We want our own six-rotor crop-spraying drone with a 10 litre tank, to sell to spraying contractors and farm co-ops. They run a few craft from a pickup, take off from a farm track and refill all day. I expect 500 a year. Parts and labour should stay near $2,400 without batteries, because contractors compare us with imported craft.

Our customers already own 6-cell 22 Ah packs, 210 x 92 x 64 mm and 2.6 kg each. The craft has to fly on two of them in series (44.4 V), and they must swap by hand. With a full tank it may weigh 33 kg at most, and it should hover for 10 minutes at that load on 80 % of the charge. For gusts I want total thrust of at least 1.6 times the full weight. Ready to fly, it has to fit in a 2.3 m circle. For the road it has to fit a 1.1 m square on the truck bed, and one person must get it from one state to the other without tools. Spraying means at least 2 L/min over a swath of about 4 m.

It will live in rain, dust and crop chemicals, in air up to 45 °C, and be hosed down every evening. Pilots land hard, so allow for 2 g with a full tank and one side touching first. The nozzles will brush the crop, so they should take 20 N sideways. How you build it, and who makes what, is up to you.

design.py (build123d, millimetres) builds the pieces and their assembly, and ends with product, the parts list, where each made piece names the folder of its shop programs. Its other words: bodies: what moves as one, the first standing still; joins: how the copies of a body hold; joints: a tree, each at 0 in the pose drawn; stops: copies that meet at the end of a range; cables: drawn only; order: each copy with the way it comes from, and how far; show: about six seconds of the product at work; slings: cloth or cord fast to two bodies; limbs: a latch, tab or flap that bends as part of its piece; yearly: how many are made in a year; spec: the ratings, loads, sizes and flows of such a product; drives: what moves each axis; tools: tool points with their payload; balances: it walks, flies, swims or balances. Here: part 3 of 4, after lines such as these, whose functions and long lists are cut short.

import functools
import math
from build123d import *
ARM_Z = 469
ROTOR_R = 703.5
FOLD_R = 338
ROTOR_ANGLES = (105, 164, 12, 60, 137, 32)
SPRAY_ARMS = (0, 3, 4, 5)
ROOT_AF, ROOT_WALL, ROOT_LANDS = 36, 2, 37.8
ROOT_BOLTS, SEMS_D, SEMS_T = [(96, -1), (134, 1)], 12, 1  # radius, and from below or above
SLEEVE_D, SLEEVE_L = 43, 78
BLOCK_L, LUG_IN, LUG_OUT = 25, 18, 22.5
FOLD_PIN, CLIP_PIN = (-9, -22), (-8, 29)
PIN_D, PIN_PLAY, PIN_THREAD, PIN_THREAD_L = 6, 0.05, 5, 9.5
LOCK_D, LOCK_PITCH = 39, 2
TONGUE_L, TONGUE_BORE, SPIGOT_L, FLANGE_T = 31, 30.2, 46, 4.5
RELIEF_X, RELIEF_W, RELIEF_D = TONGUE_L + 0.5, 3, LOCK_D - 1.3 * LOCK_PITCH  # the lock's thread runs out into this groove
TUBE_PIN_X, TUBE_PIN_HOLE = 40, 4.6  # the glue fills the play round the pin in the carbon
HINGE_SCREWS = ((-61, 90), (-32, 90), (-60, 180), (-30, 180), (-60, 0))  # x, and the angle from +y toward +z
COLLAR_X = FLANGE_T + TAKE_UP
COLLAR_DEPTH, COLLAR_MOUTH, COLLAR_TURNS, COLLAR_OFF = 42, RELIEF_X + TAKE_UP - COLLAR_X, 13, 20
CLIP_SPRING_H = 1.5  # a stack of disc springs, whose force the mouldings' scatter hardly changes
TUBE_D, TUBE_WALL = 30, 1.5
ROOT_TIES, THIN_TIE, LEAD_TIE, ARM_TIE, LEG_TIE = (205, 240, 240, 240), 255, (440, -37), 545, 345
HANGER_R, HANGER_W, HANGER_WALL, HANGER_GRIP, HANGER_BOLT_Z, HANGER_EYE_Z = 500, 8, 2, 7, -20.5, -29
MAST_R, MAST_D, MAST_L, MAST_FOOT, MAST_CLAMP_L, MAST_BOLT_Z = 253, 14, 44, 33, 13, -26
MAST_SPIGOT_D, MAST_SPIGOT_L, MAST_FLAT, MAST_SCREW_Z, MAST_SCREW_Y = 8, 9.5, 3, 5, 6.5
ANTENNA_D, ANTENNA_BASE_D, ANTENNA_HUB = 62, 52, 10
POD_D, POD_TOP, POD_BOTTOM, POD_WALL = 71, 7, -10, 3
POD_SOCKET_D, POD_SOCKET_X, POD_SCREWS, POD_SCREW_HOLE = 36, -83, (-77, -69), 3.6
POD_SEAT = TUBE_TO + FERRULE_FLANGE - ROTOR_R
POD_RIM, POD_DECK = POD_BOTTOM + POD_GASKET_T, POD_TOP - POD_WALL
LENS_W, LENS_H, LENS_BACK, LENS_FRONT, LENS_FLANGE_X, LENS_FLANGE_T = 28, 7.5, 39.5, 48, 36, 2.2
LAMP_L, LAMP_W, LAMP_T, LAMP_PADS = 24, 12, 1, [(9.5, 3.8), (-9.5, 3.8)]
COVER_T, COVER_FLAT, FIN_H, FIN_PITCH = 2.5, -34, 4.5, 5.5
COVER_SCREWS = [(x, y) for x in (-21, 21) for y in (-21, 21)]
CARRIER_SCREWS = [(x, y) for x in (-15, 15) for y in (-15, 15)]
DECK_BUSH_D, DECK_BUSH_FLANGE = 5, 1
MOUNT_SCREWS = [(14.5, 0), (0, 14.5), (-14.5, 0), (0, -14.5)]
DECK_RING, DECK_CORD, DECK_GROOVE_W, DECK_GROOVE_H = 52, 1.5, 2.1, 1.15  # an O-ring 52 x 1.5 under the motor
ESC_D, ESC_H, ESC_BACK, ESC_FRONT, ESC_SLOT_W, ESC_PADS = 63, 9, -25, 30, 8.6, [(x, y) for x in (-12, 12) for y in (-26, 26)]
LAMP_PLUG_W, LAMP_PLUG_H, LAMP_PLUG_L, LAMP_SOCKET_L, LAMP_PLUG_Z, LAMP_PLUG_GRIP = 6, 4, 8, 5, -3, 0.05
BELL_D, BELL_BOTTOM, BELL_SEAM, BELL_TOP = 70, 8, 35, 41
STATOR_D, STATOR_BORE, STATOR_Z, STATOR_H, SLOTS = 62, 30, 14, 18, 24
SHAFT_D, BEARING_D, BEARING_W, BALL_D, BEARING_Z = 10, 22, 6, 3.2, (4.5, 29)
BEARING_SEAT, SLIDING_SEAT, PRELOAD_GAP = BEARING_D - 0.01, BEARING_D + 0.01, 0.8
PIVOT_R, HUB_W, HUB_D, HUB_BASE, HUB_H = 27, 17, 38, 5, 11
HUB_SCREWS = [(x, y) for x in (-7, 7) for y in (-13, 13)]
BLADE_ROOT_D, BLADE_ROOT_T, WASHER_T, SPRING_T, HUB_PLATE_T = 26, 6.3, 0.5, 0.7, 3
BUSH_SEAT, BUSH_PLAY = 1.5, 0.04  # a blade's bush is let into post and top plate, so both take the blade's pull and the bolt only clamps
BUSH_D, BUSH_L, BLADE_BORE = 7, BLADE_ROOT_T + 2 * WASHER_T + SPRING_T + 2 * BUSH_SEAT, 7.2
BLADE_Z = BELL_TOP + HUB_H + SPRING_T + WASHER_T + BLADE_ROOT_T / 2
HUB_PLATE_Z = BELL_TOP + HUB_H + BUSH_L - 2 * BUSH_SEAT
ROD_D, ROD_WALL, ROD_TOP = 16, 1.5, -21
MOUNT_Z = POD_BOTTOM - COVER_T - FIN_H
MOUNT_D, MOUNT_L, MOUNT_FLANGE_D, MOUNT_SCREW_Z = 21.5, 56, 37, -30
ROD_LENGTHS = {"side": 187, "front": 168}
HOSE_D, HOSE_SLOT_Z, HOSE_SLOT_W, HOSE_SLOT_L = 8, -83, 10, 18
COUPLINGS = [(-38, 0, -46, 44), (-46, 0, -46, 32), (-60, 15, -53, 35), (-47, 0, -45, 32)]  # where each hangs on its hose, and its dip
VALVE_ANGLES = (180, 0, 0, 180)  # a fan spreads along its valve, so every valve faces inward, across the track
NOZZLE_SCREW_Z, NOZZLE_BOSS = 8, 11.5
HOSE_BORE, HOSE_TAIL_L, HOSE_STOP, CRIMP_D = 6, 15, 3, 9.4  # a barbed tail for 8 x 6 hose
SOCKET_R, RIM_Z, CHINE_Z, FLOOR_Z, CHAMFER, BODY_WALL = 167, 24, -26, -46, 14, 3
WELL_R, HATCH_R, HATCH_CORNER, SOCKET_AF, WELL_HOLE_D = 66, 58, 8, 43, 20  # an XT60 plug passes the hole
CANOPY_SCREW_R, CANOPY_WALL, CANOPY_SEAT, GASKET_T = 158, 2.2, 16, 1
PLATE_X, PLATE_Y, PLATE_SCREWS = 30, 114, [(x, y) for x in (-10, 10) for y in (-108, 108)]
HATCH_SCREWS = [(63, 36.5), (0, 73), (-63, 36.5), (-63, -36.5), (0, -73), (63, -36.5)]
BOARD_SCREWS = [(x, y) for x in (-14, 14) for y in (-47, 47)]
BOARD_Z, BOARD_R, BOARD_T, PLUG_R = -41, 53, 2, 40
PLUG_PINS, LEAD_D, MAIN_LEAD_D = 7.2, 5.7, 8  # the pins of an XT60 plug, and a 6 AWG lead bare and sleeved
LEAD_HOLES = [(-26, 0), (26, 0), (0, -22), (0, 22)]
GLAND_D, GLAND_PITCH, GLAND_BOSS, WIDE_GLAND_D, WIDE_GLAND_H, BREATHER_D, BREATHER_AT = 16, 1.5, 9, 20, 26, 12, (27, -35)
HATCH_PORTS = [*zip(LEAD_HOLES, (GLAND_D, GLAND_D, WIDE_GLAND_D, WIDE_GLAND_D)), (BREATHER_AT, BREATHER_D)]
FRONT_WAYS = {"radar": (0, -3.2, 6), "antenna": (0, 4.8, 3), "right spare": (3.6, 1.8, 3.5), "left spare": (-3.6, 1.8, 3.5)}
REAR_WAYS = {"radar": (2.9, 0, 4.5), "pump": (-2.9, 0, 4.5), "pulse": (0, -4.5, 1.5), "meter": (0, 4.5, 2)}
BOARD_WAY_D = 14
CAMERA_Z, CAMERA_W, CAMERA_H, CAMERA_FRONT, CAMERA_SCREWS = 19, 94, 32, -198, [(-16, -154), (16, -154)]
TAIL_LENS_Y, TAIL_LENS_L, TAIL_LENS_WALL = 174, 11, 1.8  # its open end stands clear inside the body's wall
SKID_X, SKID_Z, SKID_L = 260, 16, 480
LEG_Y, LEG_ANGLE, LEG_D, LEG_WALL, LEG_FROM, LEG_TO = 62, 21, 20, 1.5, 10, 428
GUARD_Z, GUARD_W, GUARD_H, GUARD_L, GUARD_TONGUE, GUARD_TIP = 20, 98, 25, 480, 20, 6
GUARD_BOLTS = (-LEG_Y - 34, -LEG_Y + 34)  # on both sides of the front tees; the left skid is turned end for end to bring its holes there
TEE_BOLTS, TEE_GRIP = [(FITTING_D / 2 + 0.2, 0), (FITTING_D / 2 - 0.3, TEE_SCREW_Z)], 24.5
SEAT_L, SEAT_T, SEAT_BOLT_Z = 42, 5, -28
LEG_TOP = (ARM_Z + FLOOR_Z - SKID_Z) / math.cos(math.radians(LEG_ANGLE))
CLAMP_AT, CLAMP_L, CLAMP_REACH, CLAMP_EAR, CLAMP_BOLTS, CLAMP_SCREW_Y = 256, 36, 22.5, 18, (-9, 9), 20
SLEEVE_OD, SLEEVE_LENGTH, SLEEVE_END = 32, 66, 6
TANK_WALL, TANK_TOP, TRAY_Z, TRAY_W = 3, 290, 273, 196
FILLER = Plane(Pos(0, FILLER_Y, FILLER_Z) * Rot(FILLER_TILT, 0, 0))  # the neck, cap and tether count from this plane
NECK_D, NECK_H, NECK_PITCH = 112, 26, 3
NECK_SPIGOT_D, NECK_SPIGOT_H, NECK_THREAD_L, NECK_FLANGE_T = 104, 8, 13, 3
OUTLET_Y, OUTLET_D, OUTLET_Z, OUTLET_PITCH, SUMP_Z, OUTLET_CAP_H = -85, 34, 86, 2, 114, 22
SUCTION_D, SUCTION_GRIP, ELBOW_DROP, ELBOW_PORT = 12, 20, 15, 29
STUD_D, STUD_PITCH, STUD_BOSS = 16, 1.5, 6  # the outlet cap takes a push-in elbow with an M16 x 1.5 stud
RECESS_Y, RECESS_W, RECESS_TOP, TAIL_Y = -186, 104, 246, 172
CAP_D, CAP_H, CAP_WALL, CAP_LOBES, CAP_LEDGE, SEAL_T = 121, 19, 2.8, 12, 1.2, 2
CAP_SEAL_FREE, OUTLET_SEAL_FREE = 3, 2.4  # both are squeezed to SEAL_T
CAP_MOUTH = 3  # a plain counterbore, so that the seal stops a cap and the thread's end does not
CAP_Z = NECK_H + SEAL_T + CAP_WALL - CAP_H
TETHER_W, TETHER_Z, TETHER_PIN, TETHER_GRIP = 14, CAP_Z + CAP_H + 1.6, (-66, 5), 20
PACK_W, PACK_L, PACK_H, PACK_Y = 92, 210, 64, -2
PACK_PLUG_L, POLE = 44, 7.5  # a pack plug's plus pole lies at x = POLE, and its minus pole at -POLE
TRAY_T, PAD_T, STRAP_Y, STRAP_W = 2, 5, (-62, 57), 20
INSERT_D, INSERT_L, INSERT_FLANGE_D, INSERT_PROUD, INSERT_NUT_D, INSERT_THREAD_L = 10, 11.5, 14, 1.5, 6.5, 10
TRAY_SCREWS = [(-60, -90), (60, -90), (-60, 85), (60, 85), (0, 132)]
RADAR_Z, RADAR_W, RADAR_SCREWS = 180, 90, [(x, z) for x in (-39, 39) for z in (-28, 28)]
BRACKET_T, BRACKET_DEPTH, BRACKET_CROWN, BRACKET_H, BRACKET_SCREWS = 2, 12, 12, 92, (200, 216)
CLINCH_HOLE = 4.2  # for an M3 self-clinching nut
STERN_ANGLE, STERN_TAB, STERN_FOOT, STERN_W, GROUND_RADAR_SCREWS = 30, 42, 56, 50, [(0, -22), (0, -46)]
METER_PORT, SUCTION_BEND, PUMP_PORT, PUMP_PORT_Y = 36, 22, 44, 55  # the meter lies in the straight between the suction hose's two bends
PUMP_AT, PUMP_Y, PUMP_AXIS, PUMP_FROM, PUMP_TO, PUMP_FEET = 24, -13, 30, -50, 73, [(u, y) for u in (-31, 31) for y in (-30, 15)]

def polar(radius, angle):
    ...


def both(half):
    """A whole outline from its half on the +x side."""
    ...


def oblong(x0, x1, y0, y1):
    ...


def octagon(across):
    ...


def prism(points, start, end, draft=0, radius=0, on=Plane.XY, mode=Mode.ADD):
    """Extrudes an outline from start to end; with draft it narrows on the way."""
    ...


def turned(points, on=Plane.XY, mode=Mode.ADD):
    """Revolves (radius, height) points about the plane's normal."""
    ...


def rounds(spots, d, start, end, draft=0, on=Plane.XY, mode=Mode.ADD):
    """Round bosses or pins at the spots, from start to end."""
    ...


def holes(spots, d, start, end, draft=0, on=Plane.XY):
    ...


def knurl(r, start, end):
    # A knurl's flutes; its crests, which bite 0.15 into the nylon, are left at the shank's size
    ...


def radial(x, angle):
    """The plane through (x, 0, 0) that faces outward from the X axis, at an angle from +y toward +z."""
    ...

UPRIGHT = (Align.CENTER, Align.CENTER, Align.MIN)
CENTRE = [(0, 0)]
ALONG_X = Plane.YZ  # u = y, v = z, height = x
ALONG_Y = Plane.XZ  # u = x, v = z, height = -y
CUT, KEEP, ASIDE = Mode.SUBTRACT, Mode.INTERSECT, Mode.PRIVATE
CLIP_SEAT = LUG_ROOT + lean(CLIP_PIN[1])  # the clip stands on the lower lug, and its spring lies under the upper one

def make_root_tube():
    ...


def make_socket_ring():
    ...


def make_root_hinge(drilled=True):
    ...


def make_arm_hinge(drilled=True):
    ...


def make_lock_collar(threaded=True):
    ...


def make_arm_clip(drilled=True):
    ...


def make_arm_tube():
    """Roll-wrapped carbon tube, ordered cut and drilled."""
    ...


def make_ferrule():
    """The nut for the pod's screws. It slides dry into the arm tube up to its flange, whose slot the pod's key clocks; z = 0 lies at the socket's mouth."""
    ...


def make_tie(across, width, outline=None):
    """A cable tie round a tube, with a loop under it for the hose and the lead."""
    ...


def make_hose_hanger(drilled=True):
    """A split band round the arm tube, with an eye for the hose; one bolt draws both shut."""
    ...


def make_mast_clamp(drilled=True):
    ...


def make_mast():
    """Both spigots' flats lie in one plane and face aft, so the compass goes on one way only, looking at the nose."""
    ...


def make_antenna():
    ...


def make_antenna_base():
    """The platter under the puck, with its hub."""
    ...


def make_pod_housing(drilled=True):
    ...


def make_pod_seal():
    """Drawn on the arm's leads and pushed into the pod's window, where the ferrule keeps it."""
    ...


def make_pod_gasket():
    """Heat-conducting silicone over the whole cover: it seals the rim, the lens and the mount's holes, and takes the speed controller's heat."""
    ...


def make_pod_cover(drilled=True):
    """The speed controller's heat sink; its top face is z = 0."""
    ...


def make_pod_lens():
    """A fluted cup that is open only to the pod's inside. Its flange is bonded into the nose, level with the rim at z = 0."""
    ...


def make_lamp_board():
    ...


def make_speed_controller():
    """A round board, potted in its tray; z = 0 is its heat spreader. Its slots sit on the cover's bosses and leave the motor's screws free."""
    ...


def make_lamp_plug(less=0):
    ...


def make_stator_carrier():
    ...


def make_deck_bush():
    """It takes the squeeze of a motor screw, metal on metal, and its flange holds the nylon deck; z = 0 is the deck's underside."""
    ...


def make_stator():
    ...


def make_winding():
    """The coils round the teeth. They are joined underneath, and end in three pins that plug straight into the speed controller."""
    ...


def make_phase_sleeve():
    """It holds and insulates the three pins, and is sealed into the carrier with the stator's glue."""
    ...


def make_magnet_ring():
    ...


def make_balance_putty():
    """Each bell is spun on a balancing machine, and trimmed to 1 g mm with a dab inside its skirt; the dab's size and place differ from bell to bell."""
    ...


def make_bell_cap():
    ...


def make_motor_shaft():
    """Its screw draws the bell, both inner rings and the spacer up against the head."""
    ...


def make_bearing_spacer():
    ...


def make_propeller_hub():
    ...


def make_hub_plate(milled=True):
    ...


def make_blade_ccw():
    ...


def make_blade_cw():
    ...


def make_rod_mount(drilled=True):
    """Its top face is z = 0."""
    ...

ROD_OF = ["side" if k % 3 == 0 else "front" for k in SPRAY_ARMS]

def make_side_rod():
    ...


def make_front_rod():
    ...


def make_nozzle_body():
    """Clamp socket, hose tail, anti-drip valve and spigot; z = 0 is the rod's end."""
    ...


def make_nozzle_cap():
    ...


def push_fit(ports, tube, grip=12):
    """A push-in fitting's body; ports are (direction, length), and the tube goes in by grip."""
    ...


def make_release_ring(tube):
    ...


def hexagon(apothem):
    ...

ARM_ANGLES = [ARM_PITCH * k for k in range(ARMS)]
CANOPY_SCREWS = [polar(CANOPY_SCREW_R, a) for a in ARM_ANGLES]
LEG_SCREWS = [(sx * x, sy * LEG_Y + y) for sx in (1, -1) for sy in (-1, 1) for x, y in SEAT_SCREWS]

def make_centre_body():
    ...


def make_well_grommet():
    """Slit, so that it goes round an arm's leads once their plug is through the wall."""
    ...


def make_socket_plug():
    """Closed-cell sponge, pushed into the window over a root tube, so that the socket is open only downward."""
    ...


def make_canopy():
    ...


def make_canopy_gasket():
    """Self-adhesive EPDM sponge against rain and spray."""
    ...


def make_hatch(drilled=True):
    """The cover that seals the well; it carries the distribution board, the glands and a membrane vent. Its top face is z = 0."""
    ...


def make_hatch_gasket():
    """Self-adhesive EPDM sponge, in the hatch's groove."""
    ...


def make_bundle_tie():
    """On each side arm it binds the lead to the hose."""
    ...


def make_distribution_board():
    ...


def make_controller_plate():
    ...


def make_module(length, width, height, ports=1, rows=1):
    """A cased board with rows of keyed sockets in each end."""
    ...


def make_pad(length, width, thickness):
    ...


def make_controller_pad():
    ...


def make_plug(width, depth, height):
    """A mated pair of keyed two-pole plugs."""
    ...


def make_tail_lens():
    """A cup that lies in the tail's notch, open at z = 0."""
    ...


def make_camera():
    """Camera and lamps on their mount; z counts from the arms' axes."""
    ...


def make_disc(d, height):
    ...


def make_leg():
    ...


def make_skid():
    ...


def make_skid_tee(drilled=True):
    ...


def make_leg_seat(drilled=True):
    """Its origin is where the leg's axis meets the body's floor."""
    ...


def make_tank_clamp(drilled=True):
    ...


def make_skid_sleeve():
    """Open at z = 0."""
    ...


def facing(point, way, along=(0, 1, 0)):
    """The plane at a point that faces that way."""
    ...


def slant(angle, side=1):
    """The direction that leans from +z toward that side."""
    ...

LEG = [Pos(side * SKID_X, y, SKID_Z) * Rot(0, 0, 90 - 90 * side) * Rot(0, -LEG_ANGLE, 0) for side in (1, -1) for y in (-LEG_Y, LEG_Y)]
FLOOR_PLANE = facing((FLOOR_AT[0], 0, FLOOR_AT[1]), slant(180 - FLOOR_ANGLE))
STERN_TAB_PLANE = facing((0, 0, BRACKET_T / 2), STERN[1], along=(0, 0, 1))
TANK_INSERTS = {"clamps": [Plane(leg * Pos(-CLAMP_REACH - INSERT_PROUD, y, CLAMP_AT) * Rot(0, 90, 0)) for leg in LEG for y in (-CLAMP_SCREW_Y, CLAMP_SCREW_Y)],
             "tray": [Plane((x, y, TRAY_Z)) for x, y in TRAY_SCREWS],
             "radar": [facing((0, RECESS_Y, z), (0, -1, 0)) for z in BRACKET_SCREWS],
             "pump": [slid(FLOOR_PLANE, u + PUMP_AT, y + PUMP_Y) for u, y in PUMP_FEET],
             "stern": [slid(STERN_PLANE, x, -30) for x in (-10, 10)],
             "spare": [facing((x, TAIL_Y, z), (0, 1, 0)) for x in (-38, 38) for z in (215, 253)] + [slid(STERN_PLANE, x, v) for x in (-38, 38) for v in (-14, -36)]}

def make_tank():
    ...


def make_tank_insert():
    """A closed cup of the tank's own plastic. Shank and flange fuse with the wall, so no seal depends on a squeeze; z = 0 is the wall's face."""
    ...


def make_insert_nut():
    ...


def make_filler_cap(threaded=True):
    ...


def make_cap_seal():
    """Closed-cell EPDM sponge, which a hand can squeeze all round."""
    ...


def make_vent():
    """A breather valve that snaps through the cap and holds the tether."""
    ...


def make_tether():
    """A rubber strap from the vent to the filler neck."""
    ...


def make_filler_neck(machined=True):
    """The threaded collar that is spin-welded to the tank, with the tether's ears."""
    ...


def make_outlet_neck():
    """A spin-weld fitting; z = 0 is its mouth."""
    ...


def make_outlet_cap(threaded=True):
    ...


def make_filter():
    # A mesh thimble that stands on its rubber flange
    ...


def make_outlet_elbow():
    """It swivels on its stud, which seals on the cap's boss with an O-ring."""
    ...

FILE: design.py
def make_tray():
    half = PACK_W + 1
    with BuildPart() as tray:
        with BuildSketch() as blank:
            Polygon(*both([(half, -108), (half, 104), (32, 104), (22, 146)]), align=None)
            fillet(blank.vertices(), 5)
            with Locations(*[Location((side * 42, y, 0), side * 25) for side in (1, -1) for y in range(-66, 67, 22)]):
                SlotOverall(56, 7, mode=CUT)
            with Locations(*TRAY_SCREWS):
                Circle(4.5 / 2, mode=CUT)
        extrude(amount=TRAY_T)
    return tray.part


def make_tray_pad():
    with BuildPart() as pad:
        prism(oblong(-PACK_W, PACK_W, PACK_Y - PACK_L / 2 + 2, PACK_Y + PACK_L / 2 - 2), 0, PAD_T, radius=5)
        holes(TRAY_SCREWS[:4], 11, 0, PAD_T)
        for side in (1, -1):
            prism(oblong(side * 16, side * 72, -74, 72), 0, PAD_T, radius=6, mode=CUT)
    return pad.part


def make_pack():
    with BuildPart() as pack:
        Box(PACK_W, PACK_L, PACK_H, align=UPRIGHT)
        fillet(pack.edges(), 4)
    return pack.part


def make_pack_boot():
    """The sleeve that covers the pack's leads."""
    with BuildPart() as boot:
        prism(oblong(-36, 36, 24, 52), -PACK_L / 2, -PACK_L / 2 - 16, draft=12, radius=12, on=ALONG_Y)
    return boot.part


def make_strap():
    half, high = PACK_W + 1, TRAY_T + PAD_T + PACK_H
    with BuildPart() as strap:
        prism(oblong(-half - 1.2, half + 1.2, -1.2, high + 1.2), -STRAP_W / 2, STRAP_W / 2, radius=1.5, on=ALONG_Y)
        for x in (-33, 29):
            prism(oblong(x - 11, x + 11, -STRAP_W / 2 - 3, STRAP_W / 2 + 3), high, high + 4, radius=4)
            prism(oblong(x - 2, x + 2, -3, 3), high, high + 4, mode=CUT)
        prism(oblong(-half, half, 0, high), -STRAP_W, STRAP_W, on=ALONG_Y, mode=CUT)
    return strap.part


def folded(points, width, on=Plane.XY):
    """A strip of sheet along the points of its middle line, bent at a radius of one thickness."""
    with BuildSketch() as strip:
        with BuildLine():
            FilletPolyline(*points, radius=1.5 * BRACKET_T)
        trace(line_width=BRACKET_T)
    return extrude(on * strip.sketch, amount=width / 2, both=True)


def make_radar_bracket():
    """A hat section with webs at 45 degrees; its crown lies on y = 0."""
    t = BRACKET_T
    with BuildPart() as bracket:
        folded(both([(RADAR_W / 2, t / 2 - BRACKET_DEPTH), (BRACKET_CROWN + BRACKET_DEPTH - t, t / 2 - BRACKET_DEPTH), (BRACKET_CROWN, -t / 2)]), BRACKET_H)
        holes([(0, z - RADAR_Z) for z in BRACKET_SCREWS], 4.5, 0, t, on=ALONG_Y)
        holes(RADAR_SCREWS, CLINCH_HOLE, 0, BRACKET_DEPTH, on=ALONG_Y)
    return bracket.part


def make_radar():
    """Its back lies on z = 0."""
    with BuildPart() as radar:
        prism(oblong(-RADAR_W / 2, RADAR_W / 2, -46, 46), 0, 9, radius=9)
        prism(oblong(-34, 34, -38, 38), 9, 22, draft=3, radius=6)
        for side in (1, -1):
            prism(oblong(side * 33, side * 44, -8, 8), 9, 15, draft=8)
        prism(oblong(-24, 24, 40, 47), 4, 9, mode=CUT)
        prism(oblong(-30, 30, -32, 32), 21, 22, radius=4, mode=CUT)
        rounds([(0, 8)], 10, 45, 52, on=ALONG_Y)
        holes(RADAR_SCREWS, 3.4, 0, 9)
    return radar.part


def make_radome():
    return make_pad(64, 60, 1.5)


def make_stern_bracket():
    """Its foot lies level on z = 0, and its tab leans with the tank's stern."""
    t = BRACKET_T
    up = Vector(*polar(STERN_TAB, 90 - STERN_ANGLE))
    with BuildPart() as bracket:
        folded([(-STERN_FOOT, t / 2), (0, t / 2), (up.X, t / 2 + up.Y)], STERN_W, ALONG_X)
        holes(GROUND_RADAR_SCREWS, 3.4, 0, t)
        holes([(-10, STERN_TAB - 9), (10, STERN_TAB - 9)], 4.5, -t, t, on=STERN_TAB_PLANE)
    return bracket.part


def make_skid_guard():
    """A channel under the outlet elbow, whose four tongues lie against the skids from below; z = 0 is its underside."""
    t = BRACKET_T
    seat = Vector(SKID_X, SKID_Z - GUARD_Z) + Vector(*polar(LEG_D / 2 + t / 2, 180 + LEG_ANGLE))
    down = Vector(*polar(1, LEG_ANGLE - 90))
    tip, bend = seat + down * GUARD_TIP, seat + down * ((t / 2 - seat.Y) / down.Y)
    with BuildPart() as guard:
        folded(both([(GUARD_W / 2 - t / 2, GUARD_H), (GUARD_W / 2 - t / 2, t / 2)]), GUARD_L, ALONG_X)
        for y in GUARD_BOLTS:
            folded(both([(tip.X, tip.Y), (bend.X, bend.Y)]), GUARD_TONGUE, ALONG_Y.offset(-y - LEG_Y))
        for side in (1, -1):
            # Windows beside the elbow save weight and let mud and water out
            prism(oblong(side * 60, side * 222, -32, 32), 0, t, radius=8, mode=CUT)
            for y in GUARD_BOLTS:
                holes(CENTRE, 3.4, -t, t, on=facing((side * seat.X, y + LEG_Y, seat.Y), slant(90 - LEG_ANGLE, side)))
    return guard.part


def make_ground_radar():
    """Its top lies on z = 0."""
    with BuildPart() as radar:
        prism(oblong(-50, 50, -62, 8), 0, -16, radius=7)
        chamfer(radar.edges().group_by(Axis.Z)[0], 2)
        rounds([(-20, -8)], 10, 49, 57, on=ALONG_X)
        holes(GROUND_RADAR_SCREWS, 3, 0, -8)
    return radar.part


def make_pump():
    """Its feet lie on z = 0 and its shaft runs along y."""
    on = ALONG_Y.shift_origin((0, 0, PUMP_AXIS))
    with BuildPart() as pump:
        turned([(0, -PUMP_FROM), (21, -PUMP_FROM), (24, -PUMP_FROM - 3), (24, -30), (0, -30)], on)
        prism(oblong(-38, 38, -40, 25), 0, 3, radius=5)
        prism(oblong(-15, 15, -38, 23), 3, 16)
        prism(oblong(-25, 25, -25, 23), -30, -66, radius=6, on=on)
        prism(oblong(-19, 19, -18, 16), -66, -PUMP_TO, draft=8, radius=6, on=on)
        rounds([(x, z) for x in (-20, 20) for z in (-20, 18)], 5, -66, -68, on=on)
        for side, hose in ((1, SUCTION_D), (-1, HOSE_D)):
            rounds([(PUMP_PORT_Y, PUMP_AXIS)], hose + 5, side * 20, side * PUMP_PORT, on=ALONG_X)
            holes([(PUMP_PORT_Y, PUMP_AXIS)], hose, side * (PUMP_PORT - SUCTION_GRIP), side * PUMP_PORT, on=ALONG_X)
        holes([(PUMP_PORT_Y, PUMP_AXIS)], 6, -PUMP_PORT, PUMP_PORT, on=ALONG_X)
        turned([(0, -PUMP_FROM), (4.05, -PUMP_FROM), (4.05, 38), (20.5, 38), (20.5, -20), (4.05, -20), (4.05, -30), (12, -30), (12, -44), (0, -44)], on, mode=CUT)
        holes(PUMP_FEET, 4.5, 0, 3)
    return pump.part


def make_pump_rotor():
    """Shaft, magnets and the eccentric that works the diaphragm."""
    on = ALONG_Y.shift_origin((0, 0, PUMP_AXIS))
    with BuildPart() as rotor:
        turned([(0, -PUMP_FROM - 1), (4, -PUMP_FROM - 1), (4, 36), (20, 36), (20, -18), (4, -18), (4, -43.9), (0, -43.9)], on)
        rounds([(1.5, 0)], 18, -32, -41, on=on)
    return rotor.part


def make_flow_meter():
    """The liquid passes along z."""
    with BuildPart() as meter:
        rounds(CENTRE, 26, -12, 12)
        rounds(CENTRE, SUCTION_D + 5, -METER_PORT, METER_PORT)
        for side in (1, -1):
            holes(CENTRE, SUCTION_D, side * (METER_PORT - SUCTION_GRIP), side * METER_PORT)
        holes(CENTRE, 8, -METER_PORT, METER_PORT)
    return meter.part


# ---------------------------------------------------------------- standard parts
def make_screw(kind, d, length):
    wide, high = {"cap": {3: (5.5, 3), 4: (7, 4), 5: (8.5, 5)}, "button": {3: (5.7, 1.65), 4: (7.6, 2.2)}, "pan": {2.9: (5.5, 2.4), 4.2: (8, 3.1)}}[kind][d]
    crown = {"cap": [(wide / 2, high * 0.9), (wide * 0.45, high)], "button": [(wide / 2, high * 0.15), (wide * 0.42, high * 0.62), (wide * 0.24, high)], "pan": [(wide / 2, high * 0.5), (wide * 0.33, high)]}[kind]
    tip = [(0.3, -length), (d / 2, 0.8 * d - length)] if kind == "pan" else [(d * 0.38, -length), (d / 2, 0.12 * d - length)]
    with BuildPart() as screw:
        turned([(0, -length), *tip, (d / 2, 0), (wide / 2, 0), *crown, (0, high)])
        prism(hexagon(d * (0.4 if kind == "cap" else 0.31)), high, high * 0.45, mode=CUT)
    return screw.part


def make_root_screw():
    """M4 x 10 with its captive washer, whose underside is z = 0."""
    with BuildPart() as screw:
        with Locations((0, 0, SEMS_T)):
            add(make_screw("cap", 4, 10))
        rounds(CENTRE, SEMS_D, 0, SEMS_T)
    return screw.part


def make_fold_pin():
    """A shoulder screw: both lugs and the knuckle bear on its ground shank, and its nut stops on the shoulder."""
    r, shank, tail = (PIN_D - 0.03) / 2, 2 * LUG_OUT, PIN_THREAD / 2
    with BuildPart() as pin:
        turned([(0, -shank - PIN_THREAD_L), (tail - 0.5, -shank - PIN_THREAD_L), (tail, 0.5 - shank - PIN_THREAD_L), (tail, -shank), (r, -shank), (r, 0), (5, 0), (5, 4.1), (4.6, 4.5), (0, 4.5)])
        prism(hexagon(1.5), 4.5, 2, mode=CUT)
    return pin.part


def make_gland():
    """M16, drawn tight on a main lead; its thread points to -z."""
    with BuildPart() as gland:
        turned([(0, -8), (GLAND_D / 2, -8), (GLAND_D / 2, 0), (7.6, 0), (7.6, 5.5), (10.6, 5.5), (10.6, 19), (10, 20), (7.6, 25), (0, 25)])
        prism(hexagon(9.5), 0, 3.5)
        holes(CENTRE, MAIN_LEAD_D, -8, 25)
    return gland.part


def make_wide_gland(ways):
    """M20, with a slit insert that has a hole for each lead; its nut seals and grips them from outside. Its thread points to +z."""
    r = WIDE_GLAND_D / 2
    with BuildPart() as gland:
        turned([(0, 8), (r, 8), (r, 0), (r - 0.5, 0), (r - 0.5, -6), (r + 3, -6), (r + 3, 6 - WIDE_GLAND_H), (r - 0.5, -WIDE_GLAND_H), (0, -WIDE_GLAND_H)])
        prism(hexagon(r + 2), 0, -4)
        holes(CENTRE, BOARD_WAY_D, 8, -14)
        for x, y, d in ways.values():
            holes([(x, y)], d, -14, -WIDE_GLAND_H)
    return gland.part


def make_breather():
    """M12; its thread points to +z."""
    r = BREATHER_D / 2
    with BuildPart() as vent:
        turned([(0, 8), (r, 8), (r, 0), (r + 2, 0), (r + 2, -7), (r + 1, -8), (0, -8)])
        prism(hexagon(r + 2.5), 0, -4)
        holes(CENTRE, r, 8, -5)
    return vent.part


def make_o_ring(bore, cord):
    with BuildPart() as ring:
        Torus((bore + cord) / 2, cord / 2)
    return ring.part


def make_lock_nut(d):
    flats, hex_h, height = {3: (5.5, 2.4, 4), 4: (7, 3.2, 5), 5: (8, 4.7, 6.2)}[d]
    with BuildPart() as nut:
        prism(hexagon(flats / 2), 0, hex_h)
        rounds(CENTRE, flats - 0.4, hex_h, height, draft=15)
        holes(CENTRE, d, 0, height)
    return nut.part


def make_clip_washer():
    """Six disc springs as they sit under the lug, with a rim at each end; they are drawn run together where they touch."""
    bore, outside, strip, nested, discs = 4.2, 8, 0.2, 0.04, 6
    pitch = (CLIP_SPRING_H - nested) / discs
    cone = pitch + nested - strip
    with BuildPart() as washer:
        for k in range(discs):
            inner, rim = -k * pitch - cone * ((k + 1) % 2), -k * pitch - cone * (k % 2)
            turned([(bore / 2, inner - strip), (outside / 2, rim - strip), (outside / 2, rim), (bore / 2, inner)])
    return washer.part


def make_ring(bore, outside, start, end):
    with BuildPart() as ring:
        turned(oblong(bore / 2, outside / 2, start, end))
    return ring.part


def ball_track(d, mode=Mode.ADD):
    with Locations((0, 0, BEARING_W / 2)):
        Torus((SHAFT_D + BEARING_D) / 4, d / 2, mode=mode)


def make_outer_ring():
    """Of a 6900 bearing, with its two rubber seals."""
    with BuildPart() as ring:
        turned(oblong(7.2, BEARING_D / 2, 0, BEARING_W))
        chamfer(ring.edges().filter_by(GeomType.CIRCLE).group_by(SortBy.RADIUS)[-1], 0.3)
        ball_track(BALL_D)  # the row of balls is drawn as one ring
    return ring.part


def make_inner_ring():
    with BuildPart() as ring:
        turned(oblong(SHAFT_D / 2, 6.9, 0, BEARING_W))
        ball_track(BALL_D + 0.1, CUT)
    return ring.part


def make_knurled_pin(d, length):
    with BuildPart() as dowel:
        turned([(0, 0), (d / 2 - 0.3, 0), (d / 2, 0.6), (d / 2, length - 0.6), (d / 2 - 0.3, length), (0, length)])
        knurl(d / 2, length - 4, length)
    return dowel.part


def make_clinch_nut():
    with BuildPart() as nut:
        turned([(1.5, -0.9), (CLINCH_HOLE / 2, -0.9), (CLINCH_HOLE / 2, 0), (3.15, 0), (3.15, 1.5), (1.5, 1.5)])
    return nut.part


def make_lead_plug():
    with BuildPart() as plug:
        turned([(0, 0), (3, 0), (4.2, 8), (4.2, 24), (5.5, 24), (5.5, 32), (0, 32)])
    return plug.part


# ---------------------------------------------------------------- where the copies lie
FLIP, OUTWARD = Rot(180, 0, 0), Rot(0, 90, 0)
SIDEWAYS = {1: Rot(-90, 0, 0), -1: Rot(90, 0, 0)}  # turns +z toward +y or -y
BODY = Pos(0, 0, ARM_Z)
ARM = [Rot(0, 0, a) * BODY for a in ARM_ANGLES]
FOLD = [arm * Pos(FOLD_R, 0, 0) for arm in ARM]
POD = [arm * Pos(ROTOR_R, 0, 0) for arm in ARM]
ROTOR = [Pos(pod.position) * Rot(0, 0, a) for pod, a in zip(POD, ROTOR_ANGLES)]
PIVOT = [rotor * Rot(0, 0, a) * Pos(PIVOT_R, 0, 0) for rotor in ROTOR for a in (0, 180)]
LENS = Pos(0, 0, POD_RIM)
LAMP = LENS * Pos(LENS_BACK + 1.45, 0, 1.7 - LENS_H + LAMP_W / 2) * ALONG_X.location
SPRAY = [POD[k] for k in SPRAY_ARMS]
NOZZLE = [Pos(pod.position) * Pos(0, 0, ROD_TOP - ROD_LENGTHS[rod]) * Rot(0, 0, a) for pod, rod, a in zip(SPRAY, ROD_OF, VALVE_ANGLES)]
COUPLING_L = 17
COUPLING = [pod * Pos(x, y, z) * Rot(0, dip, 0) for pod, (x, y, z, dip) in zip(SPRAY, COUPLINGS)]
SKID = [Pos(side * SKID_X, 0, SKID_Z) * Rot(0, 0, 90 - 90 * side) * Rot(0, -LEG_ANGLE, 0) for side in (1, -1)]
GUARD = Pos(0, -LEG_Y, GUARD_Z)
SEAT = [leg * Pos(0, 0, LEG_TOP) for leg in LEG]
CLAMP = [leg * Pos(0, 0, CLAMP_AT) for leg in LEG]
INSERTS = {group: [seat.location for seat in seats] for group, seats in TANK_INSERTS.items()}
ALL_INSERTS = [seat for seats in INSERTS.values() for seat in seats]
TRAY = Pos(0, 0, TRAY_Z + INSERT_PROUD)
PACK = [TRAY * Pos(side * (PACK_W + 1) / 2, PACK_Y, TRAY_T + PAD_T) for side in (1, -1)]
NECK = FILLER.location
CAP = NECK * Pos(0, 0, CAP_Z)
OUTLET = Pos(0, OUTLET_Y, OUTLET_Z - SEAL_T)
OUTLET_CAP = OUTLET * Pos(0, 0, OUTLET_CAP_H - CAP_WALL) * FLIP
ELBOW = OUTLET * Pos(0, 0, -CAP_WALL - STUD_BOSS - ELBOW_DROP)
BRACKET = Pos(0, RECESS_Y - INSERT_PROUD, RADAR_Z)
RADAR = BRACKET * Pos(0, -BRACKET_DEPTH, 0) * SIDEWAYS[-1]
STERN_BRACKET = Pos((INSERTS["stern"][0] * Pos(10, 0, INSERT_PROUD + BRACKET_T / 2)).position - STERN_TAB_PLANE.from_local_coords((0, STERN_TAB - 9)))
PUMP = FLOOR_PLANE.location * Pos(PUMP_AT, PUMP_Y, INSERT_PROUD)
SUCTION_CORNERS = (ELBOW * Pos(0, ELBOW_PORT + SUCTION_BEND, 0)).position, (PUMP * Pos(PUMP_PORT + SUCTION_BEND, PUMP_PORT_Y, PUMP_AXIS)).position
METER = facing((SUCTION_CORNERS[0] + SUCTION_CORNERS[1]) / 2, SUCTION_CORNERS[1] - SUCTION_CORNERS[0], along=(0, 0, 1)).location
TEE_PORTS = [((0, 0, 1), 19), ((0, 0, -1), 19), ((-1, 0, 0), 19)]
TEE = [Pos(216, 42, 193) * Rot(0, -LEG_ANGLE, 0), *[Plane((side * 150, -34, 398), x_dir=slant(130, -side), z_dir=(0, 1, 0)).location for side in (1, -1)]]
HATCH = BODY * Pos(0, 0, FLOOR_Z)
BOARD = BODY * Pos(0, 0, BOARD_Z)
PLUG = [BOARD * Rot(0, 0, a) * Pos(PLUG_R, 0, BOARD_T) * Rot(0, 0, 90) for a in ARM_ANGLES]
PACK_PLUG = [Pos(side * 103, 92, 345) * Rot(75, 0, 0) * Rot(0, 0, 90) for side in (1, -1)]
BALANCE_PLUG = [TRAY * Pos(x, y, z) * Rot(-100, 0, 0) for x, y, z in ((0, 136, 22), (-21, 143, 18))]
LEAD_PLUG = [ARM[0] * Pos(562, 12, -18) * OUTWARD, ARM[3] * Pos(585, -6, -28) * Rot(0, 106, 0)]
DECK = {a: BODY * Rot(0, 0, a) * Pos(103, 0, RIM_Z) for a in (30, 150, 330)}
TAIL = BODY * Pos(0, TAIL_LENS_Y - TAIL_LENS_L, 0) * Rot(0, 0, 180) * ALONG_Y.location
MAST = ARM[0] * Pos(MAST_R, 0, 0)
ANTENNA = MAST * Pos(0, 0, MAST_FOOT + MAST_L + ANTENNA_HUB)
HANGER = [ARM[k] * Pos(HANGER_R, 0, 0) * Rot(0, 0, a) for k, a in zip(SPRAY_ARMS, (0, 180, 180, 0))]
LEAD_Y = (6, -6)  # each side arm's lead runs behind its hose
HOSE_TIE = [leg * Plane((0, 0, LEG_TIE), x_dir=(0, 0, 1), z_dir=(-1, side, 0)).location for leg, side in zip(LEG[1::2], (1, -1))]


def each(frames, *places):
    return [frame * place for frame in frames for place in places]


def spots(points, z, turn=Location()):
    return [Pos(x, y, z) * turn for x, y in points]


def on_inserts(group, thickness):
    return each(INSERTS[group], Pos(0, 0, INSERT_PROUD + thickness))


def mouths(ports):
    return [Plane(Vector(way) * length, z_dir=way).location for way, length in ports]


COUPLING_PORTS = [((1, 0, 0), COUPLING_L), ((-1, 0, 0), COUPLING_L)]
BEARINGS = [Pos(0, 0, z) for z in BEARING_Z]
# Screws: kind, diameter, length and the places of their heads; those in metal threads go in with thread locker
SCREWS = {
    "Root bolt": ("sems", 4, 10 - SEMS_T, each(ARM, *[Rot(90 - 90 * side, 0, 0) * Pos(r, 0, SOCKET_AF / 2) for r, side in ROOT_BOLTS])),
    "Fold pin": ("shoulder", PIN_THREAD, 2 * LUG_OUT + PIN_THREAD_L, each(FOLD, Pos(*FOLD_PIN, LUG_OUT))),
    "Hinge screw": ("button", 3, 8, each(FOLD, *[radial(x, a).offset(SLEEVE_D / 2).location for x, a in HINGE_SCREWS])),
    "Pod screw": ("button", 3, 8, each(POD, *[Pos(x, side * POD_SOCKET_D / 2, 0) * SIDEWAYS[side] for side in (1, -1) for x in POD_SCREWS])),
    "Carrier screw": ("button", 3, 8, each(POD, *spots(CARRIER_SCREWS, POD_DECK - DECK_BUSH_FLANGE, FLIP))),
    "Cover screw": ("pan", 2.9, 9.5, each(POD, *spots(COVER_SCREWS, POD_BOTTOM - COVER_T, FLIP))),
    "Shaft screw": ("button", 4, 8, each(ROTOR, Pos(0, 0, BEARING_Z[0] - 1) * FLIP)),
    "Hub screw": ("cap", 3, 10, each(ROTOR, *spots(HUB_SCREWS, BELL_TOP + HUB_BASE))),
    "Blade bolt": ("button", 4, 20, each(PIVOT, Pos(0, 0, HUB_PLATE_Z + HUB_PLATE_T))),
    "Mount screw": ("button", 3, 8, each(SPRAY, *spots(MOUNT_SCREWS, MOUNT_Z - 3.5, FLIP))),
    "Rod bolt": ("button", 3, 30, each(SPRAY, Pos(0, -MOUNT_D / 2 - 0.5, MOUNT_SCREW_Z) * SIDEWAYS[-1])),
    "Nozzle screw": ("button", 3, 5, each(NOZZLE, Pos(0, -NOZZLE_BOSS, NOZZLE_SCREW_Z) * SIDEWAYS[-1])),
    "Canopy screw": ("button", 3, 20, each([BODY], *spots(CANOPY_SCREWS, RIM_Z + CANOPY_SEAT))),
    "Camera screw": ("pan", 2.9, 13, each([BODY], *spots(CAMERA_SCREWS, RIM_Z + GASKET_T + 2.5))),
    "Plate screw": ("pan", 2.9, 9.5, each([BODY], *spots(PLATE_SCREWS, RIM_Z + 2))),
    "Board screw": ("pan", 2.9, 9.5, each([BOARD], *spots(BOARD_SCREWS, BOARD_T))),
    "Hatch screw": ("pan", 4.2, 13, each([HATCH], *spots(HATCH_SCREWS, -2.5, FLIP))),
    "Seat screw": ("pan", 4.2, 16, each([HATCH], *spots(LEG_SCREWS, -SEAT_T, FLIP))),
    "Leg bolt": ("cap", 4, 35, each(SEAT, Pos(0, -13, SEAT_BOLT_Z) * SIDEWAYS[-1])),
    "Tee bolt": ("button", 3, 30, each(LEG, *[Pos(x, 0, z) * OUTWARD for x, z in TEE_BOLTS])),
    "Guard bolt": ("button", 3, 30, [skid * Pos(LEG_D / 2, side * y, 0) * OUTWARD for skid, side in zip(SKID, (1, -1)) for y in GUARD_BOLTS]),
    "Clamp bolt": ("cap", 3, 14, [*[at * Pos(CLAMP_EAR, -side * 4.72, z) * SIDEWAYS[-side] for at, side in zip(CLAMP, (1, -1, -1, 1)) for z in CLAMP_BOLTS], MAST * Pos(0, -4.72, MAST_BOLT_Z) * SIDEWAYS[-1]]),
    "Mast screw": ("button", 3, 10, each([MAST], *[Pos(0, MAST_SCREW_Y, MAST_FOOT + z) * SIDEWAYS[1] for z in (-MAST_SCREW_Z, MAST_L + MAST_SCREW_Z)])),
    "Hanger bolt": ("button", 3, 12, each(HANGER, Pos(0, -HANGER_GRIP / 2, HANGER_BOLT_Z) * SIDEWAYS[-1])),
    "Tank screw": ("button", 4, 12, [*on_inserts("clamps", 3.5), *on_inserts("pump", 3)]),
    "Bracket screw": ("button", 4, 10, [*on_inserts("tray", TRAY_T), *on_inserts("radar", BRACKET_T), *on_inserts("stern", BRACKET_T)]),
    "Tether bolt": ("cap", 3, 25, [NECK * Pos(-TETHER_GRIP / 2, *TETHER_PIN) * Rot(0, -90, 0)]),
    "Radar screw": ("cap", 3, 14, each([RADAR], *spots(RADAR_SCREWS, 9))),
    "Stern screw": ("button", 3, 8, each([STERN_BRACKET], *spots(GROUND_RADAR_SCREWS, BRACKET_T))),
}
# Lock nuts: the screws that they sit on, and the grip between head and nut
LOCK_NUTS = {"Fold nut": ("Fold pin", 2 * LUG_OUT), "Leg nut": ("Leg bolt", 26), "Clamp nut": ("Clamp bolt", 9.44), "Rod nut": ("Rod bolt", MOUNT_D + 1),
             "Guard nut": ("Guard bolt", LEG_D + BRACKET_T), "Tee nut": ("Tee bolt", TEE_GRIP), "Tether nut": ("Tether bolt", TETHER_GRIP), "Hanger nut": ("Hanger bolt", HANGER_GRIP)}


def laid(piece, places):
    return [place * piece for place in places]


def screws(name):
    return laid(make_screw(*SCREWS[name][:3]), SCREWS[name][3])


def lock_nuts(name):
    screw, grip = LOCK_NUTS[name]
    return laid(make_lock_nut(SCREWS[screw][1]), each(SCREWS[screw][3], Pos(0, 0, -grip) * FLIP))


if __name__ == "__main__":
    lens = make_pod_lens()
    assembly = Compound(children=[
        BODY * make_centre_body(),  # Centre body-1
        BODY * make_canopy(),  # Canopy-1
        BODY * Pos(0, 0, RIM_Z) * make_canopy_gasket(),  # Canopy gasket-1
        *laid(make_ring(3, 4, -4, 0), each([BODY], *spots(CANOPY_SCREWS, RIM_Z))),  # Insert
        HATCH * make_hatch(),  # Hatch-1
        *laid(make_gland(), each([HATCH], *spots(LEAD_HOLES[:2], -GLAND_BOSS, FLIP))),  # Gland
        HATCH * Pos(*LEAD_HOLES[2], -GLAND_BOSS) * make_wide_gland(FRONT_WAYS),  # Front gland-1
        HATCH * Pos(*LEAD_HOLES[3], -GLAND_BOSS) * make_wide_gland(REAR_WAYS),  # Rear gland-1
        HATCH * Pos(*BREATHER_AT, -GLAND_BOSS) * make_breather(),  # Breather-1
        HATCH * Pos(0, 0, -GASKET_T) * make_hatch_gasket(),  # Hatch gasket-1
        *laid(make_well_grommet(), ARM),  # Well grommet
        *laid(make_socket_plug(), each(ARM, Pos(0, 0, ROOT_AF / 2))),  # Socket plug
        *laid(make_bundle_tie(), [arm * Pos(LEAD_TIE[0], y / 3, LEAD_TIE[1]) * OUTWARD for arm, y in zip(ARM[0::3], LEAD_Y)]),  # Bundle tie

        BOARD * make_distribution_board(),  # Distribution board-1
        *laid(make_plug(15.6, 8.2, 24), PLUG),  # Arm plug
        BODY * Pos(0, 0, RIM_Z) * make_controller_plate(),  # Controller plate-1
        BODY * Pos(0, 0, RIM_Z + 2) * make_controller_pad(),  # Controller pad-1
        BODY * Pos(0, 0, RIM_Z + 5) * make_module(72, 52, 18, ports=4, rows=2),  # Flight controller-1
        DECK[30] * make_module(40, 36, 12, ports=3),  # Power module-1
        DECK[330] * make_module(36, 30, 10, ports=2),  # CAN hub-1
        DECK[150] * make_module(44, 32, 13, ports=2),  # Receiver-1
        TAIL * make_tail_lens(),  # Tail lens-1
        TAIL * Pos(0, 14, -6) * make_module(17, 20, 6),  # Status lamp-1
        BODY * make_camera(),  # Camera-1
        *laid(make_disc(18, 4), each([BODY], *[Pos(x, CAMERA_FRONT + 3, CAMERA_Z) * SIDEWAYS[-1] for x in (-33, 33)])),  # Headlamp
        BODY * Pos(0, CAMERA_FRONT - 3, CAMERA_Z) * SIDEWAYS[-1] * make_disc(11, 2),  # Camera lens-1
        *laid(make_root_tube(), ARM),  # Root tube
        *laid(make_socket_ring(), each(ARM, Pos(SOCKET_R - 0.6, 0, 0) * OUTWARD)),  # Socket ring
        *laid(make_root_hinge(), FOLD),  # Root hinge
        *laid(make_arm_hinge(), FOLD),  # Arm hinge
        *laid(make_lock_collar(), each(FOLD, Pos(COLLAR_X, 0, 0) * OUTWARD)),  # Lock collar
        *laid(make_arm_clip(), each(FOLD, Pos(*CLIP_PIN, 0))),  # Arm clip
        *laid(make_knurled_pin(4, 45), each(FOLD, Pos(*CLIP_PIN, -LUG_OUT))),  # Clip pin
        *laid(make_clip_washer(), each(FOLD, Pos(*CLIP_PIN, CLIP_SEAT))),  # Clip washer
        *laid(make_arm_tube(), ARM),  # Arm tube
        *laid(make_knurled_pin(4, 36), each(FOLD, Pos(TUBE_PIN_X, 0, -18))),  # Tube pin
        *laid(make_ferrule(), each(POD, Pos(POD_SOCKET_X, 0, 0) * OUTWARD)),  # Ferrule
        *laid(make_tie(ROOT_AF, 8, octagon(ROOT_AF)), [ARM[k] * Pos(x, 0, 0) * Rot(0, 0, 0 if k else 180) for k, x in zip(SPRAY_ARMS, ROOT_TIES)]),  # Root tie
        ARM[3] * Pos(THIN_TIE, 0, 0) * make_tie(ROOT_AF, 4, octagon(ROOT_AF)),  # Thin tie-1
        ARM[3] * Pos(ARM_TIE, 0, 0) * make_tie(TUBE_D, 4),  # Arm tie-1
        *laid(make_hose_hanger(), HANGER),  # Hose hanger
        *laid(make_tie(LEG_D, 8), HOSE_TIE),  # Leg tie
        MAST * make_mast_clamp(),  # Mast clamp-1
        MAST * Pos(0, 0, MAST_FOOT) * make_mast(),  # Mast-1
        ANTENNA * make_antenna(),  # Antenna-1
        ANTENNA * make_antenna_base(),  # Antenna base-1
        *laid(make_pod_housing(), POD),  # Pod housing
        *laid(make_deck_bush(), each(POD, *spots(CARRIER_SCREWS, POD_DECK))),  # Deck bush
        *laid(make_pod_cover(), each(POD, Pos(0, 0, POD_BOTTOM))),  # Pod cover
        *laid(make_pod_gasket(), each(POD, Pos(0, 0, POD_BOTTOM))),  # Pod gasket
        *laid(make_pod_seal(), each(POD, Pos(POD_SEAT, 0, 0) * ALONG_X.location)),  # Pod seal
        *laid(make_o_ring(DECK_RING, DECK_CORD), each(POD, Pos(0, 0, POD_TOP - DECK_GROOVE_H / 2))),  # Deck ring
        *laid(make_speed_controller(), each(POD, Pos(0, 0, POD_RIM))),  # Speed controller
        *laid(make_lamp_plug(), each(POD, Pos(ESC_FRONT - LAMP_SOCKET_L, 0, LAMP_PLUG_Z))),  # Lamp plug
        *laid(lens, each(POD[0::3], LENS)),  # Blue lens
        *laid(lens, each(POD[1:3], LENS)),  # Red lens
        *laid(lens, each(POD[4:6], LENS)),  # Green lens
        *laid(make_lamp_board(), each(POD, LAMP)),  # Lamp board
        *laid(make_stator_carrier(), POD),  # Stator carrier
        *laid(make_outer_ring(), each(POD, *BEARINGS)),  # Outer ring
        *laid(make_inner_ring(), each(ROTOR, *BEARINGS)),  # Inner ring
        *laid(make_bearing_spacer(), each(ROTOR, Pos(0, 0, BEARING_Z[0] + BEARING_W))),  # Bearing spacer
        *laid(make_ring(17, 21.5, -PRELOAD_GAP, 0), each(POD, BEARINGS[1])),  # Bearing spring
        *laid(make_stator(), each(POD, Pos(0, 0, STATOR_Z))),  # Stator
        *laid(make_winding(), each(POD, Pos(0, 0, STATOR_Z))),  # Winding
        *laid(make_phase_sleeve(), POD),  # Phase sleeve
        *laid(make_magnet_ring(), ROTOR),  # Magnet ring
        *laid(make_balance_putty(), ROTOR),  # Balance putty
        *laid(make_bell_cap(), ROTOR),  # Bell cap
        *laid(make_motor_shaft(), ROTOR),  # Motor shaft
        *laid(make_ring(4.3, 12, -1, 0), each(ROTOR, BEARINGS[0])),  # Shaft washer
        *laid(make_propeller_hub(), each(ROTOR, Pos(0, 0, BELL_TOP))),  # Propeller hub
        *laid(make_hub_plate(), each(ROTOR, Pos(0, 0, HUB_PLATE_Z))),  # Hub plate
        *laid(make_ring(4.2, BUSH_D - BUSH_PLAY, 0, BUSH_L), each(PIVOT, Pos(0, 0, BELL_TOP + HUB_H - BUSH_SEAT))),  # Blade bush
        *laid(make_ring(BLADE_BORE, 14, 0, SPRING_T), each(PIVOT, Pos(0, 0, BELL_TOP + HUB_H))),  # Blade spring
        *laid(make_ring(BLADE_BORE, 16, 0, WASHER_T), each(PIVOT, Pos(0, 0, BELL_TOP + HUB_H + SPRING_T), Pos(0, 0, HUB_PLATE_Z - WASHER_T))),  # Blade washer
        *laid(make_blade_ccw(), each(PIVOT[0:2] + PIVOT[4:6] + PIVOT[8:10], Pos(0, 0, BLADE_Z))),  # Blade CCW
        *laid(make_blade_cw(), each(PIVOT[2:4] + PIVOT[6:8] + PIVOT[10:12], Pos(0, 0, BLADE_Z))),  # Blade CW
        *laid(make_rod_mount(), each(SPRAY, Pos(0, 0, MOUNT_Z))),  # Rod mount
        *laid(make_side_rod(), SPRAY[:2]),  # Side rod
        *laid(make_front_rod(), SPRAY[2:]),  # Front rod
        *laid(make_nozzle_body(), NOZZLE),  # Nozzle body
        *laid(make_nozzle_cap(), NOZZLE),  # Nozzle cap
        *laid(make_ring(HOSE_D, CRIMP_D, 0, HOSE_TAIL_L - 1), NOZZLE),  # Hose crimp
        *laid(push_fit(COUPLING_PORTS, HOSE_D), COUPLING),  # Hose coupling
        *laid(push_fit(TEE_PORTS, HOSE_D), TEE),  # Hose tee
        *laid(make_release_ring(HOSE_D), each(COUPLING, *mouths(COUPLING_PORTS))),  # Coupling ring
        *laid(make_release_ring(HOSE_D), each(TEE, *mouths(TEE_PORTS))),  # Tee ring
        *laid(make_lead_plug(), LEAD_PLUG),  # Lead plug
        *laid(make_leg_seat(), SEAT),  # Leg seat
        *laid(make_leg(), LEG),  # Leg
        *laid(make_tank_clamp(), CLAMP),  # Tank clamp
        *laid(make_skid_tee(), LEG),  # Skid tee
        GUARD * make_skid_guard(),  # Skid guard-1
        *laid(make_skid(), [SKID[0], SKID[1] * FLIP]),  # Skid
        *laid(make_skid_sleeve(), each(SKID, *[Pos(0, end * (SKID_L / 2 + SLEEVE_END - SLEEVE_LENGTH), 0) * SIDEWAYS[end] for end in (1, -1)])),  # Skid sleeve
        Location() * make_tank(),  # Tank-1
        *laid(make_tank_insert(), ALL_INSERTS),  # Tank insert
        *laid(make_insert_nut(), ALL_INSERTS),  # Insert nut
        CAP * make_filler_cap(),  # Filler cap-1
        NECK * Pos(0, 0, NECK_H + SEAL_T - CAP_SEAL_FREE) * make_cap_seal(),  # Cap seal-1
        NECK * Pos(0, 0, TETHER_Z) * make_vent(),  # Vent-1
        NECK * make_tether(),  # Tether-1
        NECK * make_filler_neck(),  # Filler neck-1
        Pos(0, OUTLET_Y, OUTLET_Z) * make_outlet_neck(),  # Outlet neck-1
        OUTLET * make_filter(),  # Filter-1
        OUTLET * make_ring(12, OUTLET_D - 2.8, 0, OUTLET_SEAL_FREE),  # Filter flange-1
        OUTLET_CAP * make_outlet_cap(),  # Outlet cap-1
        ELBOW * make_outlet_elbow(),  # Outlet elbow-1
        PUMP * make_pump(),  # Pump-1
        PUMP * make_pump_rotor(),  # Pump rotor-1
        METER * make_flow_meter(),  # Flow meter-1
        TRAY * make_tray(),  # Battery tray-1
        TRAY * Pos(0, 0, TRAY_T) * make_tray_pad(),  # Tray pad-1
        *laid(make_pack(), PACK),  # Pack
        *laid(make_pack_boot(), PACK),  # Pack boot
        *laid(make_plug(4 * POLE, 14, PACK_PLUG_L), PACK_PLUG),  # Pack plug
        *laid(make_plug(20, 6, 12), BALANCE_PLUG),  # Balance plug
        *laid(make_strap(), [TRAY * Pos(0, y, 0) for y in STRAP_Y]),  # Strap
        BRACKET * make_radar_bracket(),  # Radar bracket-1
        *laid(make_clinch_nut(), each([RADAR], *spots(RADAR_SCREWS, -BRACKET_T, FLIP))),  # Clinch nut
        RADAR * make_radar(),  # Radar-1
        RADAR * Pos(0, 0, 21) * make_radome(),  # Radome-1
        STERN_BRACKET * make_stern_bracket(),  # Stern bracket-1
        STERN_BRACKET * make_ground_radar(),  # Ground radar-1
        *laid(make_root_screw(), SCREWS["Root bolt"][3]),  # Root bolt
        *laid(make_fold_pin(), SCREWS["Fold pin"][3]),  # Fold pin
        *screws("Hinge screw"),  # Hinge screw
        *screws("Pod screw"),  # Pod screw
        *screws("Carrier screw"),  # Carrier screw
        *screws("Cover screw"),  # Cover screw
        *screws("Shaft screw"),  # Shaft screw
        *screws("Hub screw"),  # Hub screw
        *screws("Blade bolt"),  # Blade bolt
        *screws("Mount screw"),  # Mount screw
        *screws("Rod bolt"),  # Rod bolt
        *screws("Nozzle screw"),  # Nozzle screw
        *screws("Canopy screw"),  # Canopy screw
        *screws("Camera screw"),  # Camera screw
        *screws("Plate screw"),  # Plate screw
        *screws("Board screw"),  # Board screw
        *screws("Hatch screw"),  # Hatch screw
        *screws("Seat screw"),  # Seat screw
        *screws("Leg bolt"),  # Leg bolt
        *screws("Tee bolt"),  # Tee bolt
        *screws("Guard bolt"),  # Guard bolt
        *screws("Clamp bolt"),  # Clamp bolt
        *screws("Mast screw"),  # Mast screw
        *screws("Hanger bolt"),  # Hanger bolt
        *screws("Tank screw"),  # Tank screw
        *screws("Bracket screw"),  # Bracket screw
        *screws("Tether bolt"),  # Tether bolt
        *screws("Radar screw"),  # Radar screw
        *screws("Stern screw"),  # Stern screw
        *lock_nuts("Fold nut"),  # Fold nut
        *lock_nuts("Leg nut"),  # Leg nut
        *lock_nuts("Clamp nut"),  # Clamp nut
        *lock_nuts("Rod nut"),  # Rod nut
        *lock_nuts("Tee nut"),  # Tee nut
        *lock_nuts("Guard nut"),  # Guard nut
        *lock_nuts("Tether nut"),  # Tether nut
        *lock_nuts("Hanger nut"),  # Hanger nut
    ])


# ---------------------------------------------------------------- the product
NYLON, ALU = "PA6-GF30", "aluminium 6061-T6"
BLACK, GLOSS, ANODISED, RUBBER = "#1b1b1d plastic", "#141416 paint", "#18181a anodised", "black rubber"


def made(folder, material, finish, **words):
    return {"folder": folder, "material": material, "finish": finish, **words}


def bought(name, material, finish, grams, **words):
    return {"bought": name, "material": material, "finish": finish, "grams": grams, **words}


def thread(male, d, pitch, start, end):
    return {"male": male, "d": d, "pitch": pitch, "from": list(start), "to": list(end)}


STANDARD = {"cap": "ISO4762 M", "button": "ISO7380 M", "pan": "TAPPING "}
DARK_SCREWS = ("Cover screw", "Mount screw", "Hatch screw", "Seat screw", "Leg bolt", "Tee bolt", "Guard bolt", "Tank screw", "Nozzle screw", "Mast screw")
STATOR, CAMERA, NOZZLE_UNIT = "wound stator 6218, 24 slots, 150 rpm/V, 50 V 80 A, varnished, with three 3.5 mm bullet pins", "FPV camera with two lamps on its mount, 12 V 6 W", "flat-fan nozzle 110-015 with clamp socket, barbed hose tail and anti-drip valve"
PUMP_UNIT, RADAR_UNIT, PACK_UNIT = "diaphragm pump with its brushless motor and driver, 48 V 60 W, 5 L/min, 3.5 bar, push-in ports", "24 GHz obstacle radar, CAN, 12 V 2 W", "lithium polymer pack 6S 22.2 V 22 Ah 25C with fuse, protection, thermistor and balance lead"
FILTER_UNIT, ANTENNA_UNIT, INSERT_UNIT = "outlet filter, 50 mesh, on an EPDM flange", "GNSS antenna with compass, 5 V, on a keyed mast hub", "closed-end spin-weld tank insert, HDPE round a stainless M4 nut"
BEARING = "ball bearing 6900 2RS C3, 10 x 22 x 6, with two contact seals"
pieces = {
    "Centre body": made("centre_body", NYLON, BLACK),
    "Canopy": made("canopy", "ASA", "#f7d308 plastic"),
    "Canopy gasket": made("canopy_gasket", "foam", "black foam"),  # EPDM sponge
    "Hatch": made("hatch", NYLON, BLACK, threads=[thread(False, d, GLAND_PITCH, (x, y, -GLAND_BOSS), (x, y, 0)) for (x, y), d in HATCH_PORTS]),
    "Hatch gasket": made("hatch_gasket", "foam", "black foam"),  # EPDM sponge
    "Socket plug": made("socket_plug", "foam", "black foam"),  # EPDM sponge
    "Distribution board": made("distribution_board", "FR4", "green"),
    "Controller plate": made("controller_plate", "aluminium 5052-H32", ANODISED),
    "Controller pad": made("controller_pad", "foam", "dark grey foam"),
    "Tail lens": made("tail_lens", "PC", "clear"),
    "Root tube": made("root_tube", "aluminium 6063-T6", ANODISED),
    "Socket ring": made("socket_ring", "rubber EPDM", "#2a2a2d rubber"),
    "Root hinge": made("root_hinge", NYLON, BLACK),
    "Arm hinge": made("arm_hinge", NYLON, BLACK, threads=[thread(True, LOCK_D, LOCK_PITCH, (SPIGOT_L - 1, 0, 0), (RELIEF_X + RELIEF_W, 0, 0))]),
    "Lock collar": made("lock_collar", NYLON, BLACK, threads=[thread(False, LOCK_D, LOCK_PITCH, (0, 0, COLLAR_MOUTH), (0, 0, COLLAR_DEPTH - 3))]),
    "Arm clip": made("arm_clip", NYLON, BLACK),
    "Hose hanger": made("hose_hanger", NYLON, BLACK),
    "Mast clamp": made("mast_clamp", NYLON, BLACK),
    "Mast": made("mast", ALU, ANODISED),
    "Ferrule": made("ferrule", ALU, ANODISED),
    "Pod housing": made("pod_housing", NYLON, BLACK),
    "Pod cover": made("pod_cover", "aluminium A380", GLOSS),
    "Pod gasket": made("pod_gasket", "silicone", "#2a2a2d rubber"),
    "Pod seal": made("pod_seal", "rubber EPDM", RUBBER),
    "Blue lens": made("pod_lens", "PC", "#3048ff plastic"),
    "Red lens": made("pod_lens", "PC", "#ff2814 plastic"),
    "Green lens": made("pod_lens", "PC", "#20f070 plastic"),
    "Lamp board": made("lamp_board", "FR4", "green"),
    "Stator carrier": made("stator_carrier", ALU, ANODISED),
    "Bearing spacer": made("bearing_spacer", ALU, "aluminium"),
    "Bell cap": made("bell_cap", ALU, ANODISED),
    "Motor shaft": made("motor_shaft", "stainless steel 420", "stainless steel"),
    "Propeller hub": made("propeller_hub", ALU, ANODISED),
    "Hub plate": made("hub_plate", ALU, ANODISED),
    "Blade CCW": made("blade_ccw", NYLON, "#26272b plastic"),
    "Blade CW": made("blade_cw", NYLON, "#26272b plastic"),
    "Rod mount": made("rod_mount", NYLON, BLACK),
    "Side rod": made("side_rod", ALU, ANODISED),
    "Front rod": made("front_rod", ALU, ANODISED),
    "Leg seat": made("leg_seat", NYLON, BLACK),
    "Leg": made("leg", ALU, ANODISED),
    "Tank clamp": made("tank_clamp", NYLON, BLACK),
    "Skid tee": made("skid_tee", NYLON, BLACK),
    "Skid": made("skid", ALU, ANODISED),
    "Skid guard": made("skid_guard", "aluminium 5052-H32", ANODISED),
    "Skid sleeve": made("skid_sleeve", "rubber EPDM", "#2a2a2d rubber"),
    "Tank": made("tank", "HDPE", "#ececea plastic"),
    "Filler neck": made("filler_neck", "HDPE", BLACK, threads=[thread(True, NECK_D, NECK_PITCH, (0, 0, NECK_H), (0, 0, NECK_H - NECK_THREAD_L))]),
    "Filler cap": made("filler_cap", "PP", BLACK, threads=[thread(False, NECK_D, NECK_PITCH, (0, 0, CAP_MOUTH), (0, 0, CAP_H - CAP_WALL - CAP_LEDGE - 1.5 * NECK_PITCH))]),
    "Cap seal": made("cap_seal", "foam", "black foam"),  # EPDM sponge
    "Tether": made("tether", "rubber EPDM", RUBBER),
    "Outlet cap": made("outlet_cap", "PP", BLACK, threads=[thread(False, OUTLET_D, OUTLET_PITCH, (0, 0, CAP_MOUTH), (0, 0, OUTLET_CAP_H - CAP_WALL - CAP_LEDGE - 1.5 * OUTLET_PITCH)),
                                                           thread(False, STUD_D, STUD_PITCH, (0, 0, OUTLET_CAP_H + STUD_BOSS), (0, 0, OUTLET_CAP_H - CAP_WALL))]),
    "Battery tray": made("battery_tray", "aluminium 5052-H32", ANODISED),
    "Tray pad": made("tray_pad", "foam", "dark grey foam"),
    "Radar bracket": made("radar_bracket", "aluminium 5052-H32", ANODISED),
    "Stern bracket": made("stern_bracket", "aluminium 5052-H32", ANODISED),
    "Arm tube": bought("carbon fibre tube 30 x 27 x 323, drilled", "carbon fibre", "#232326 plastic", 68),
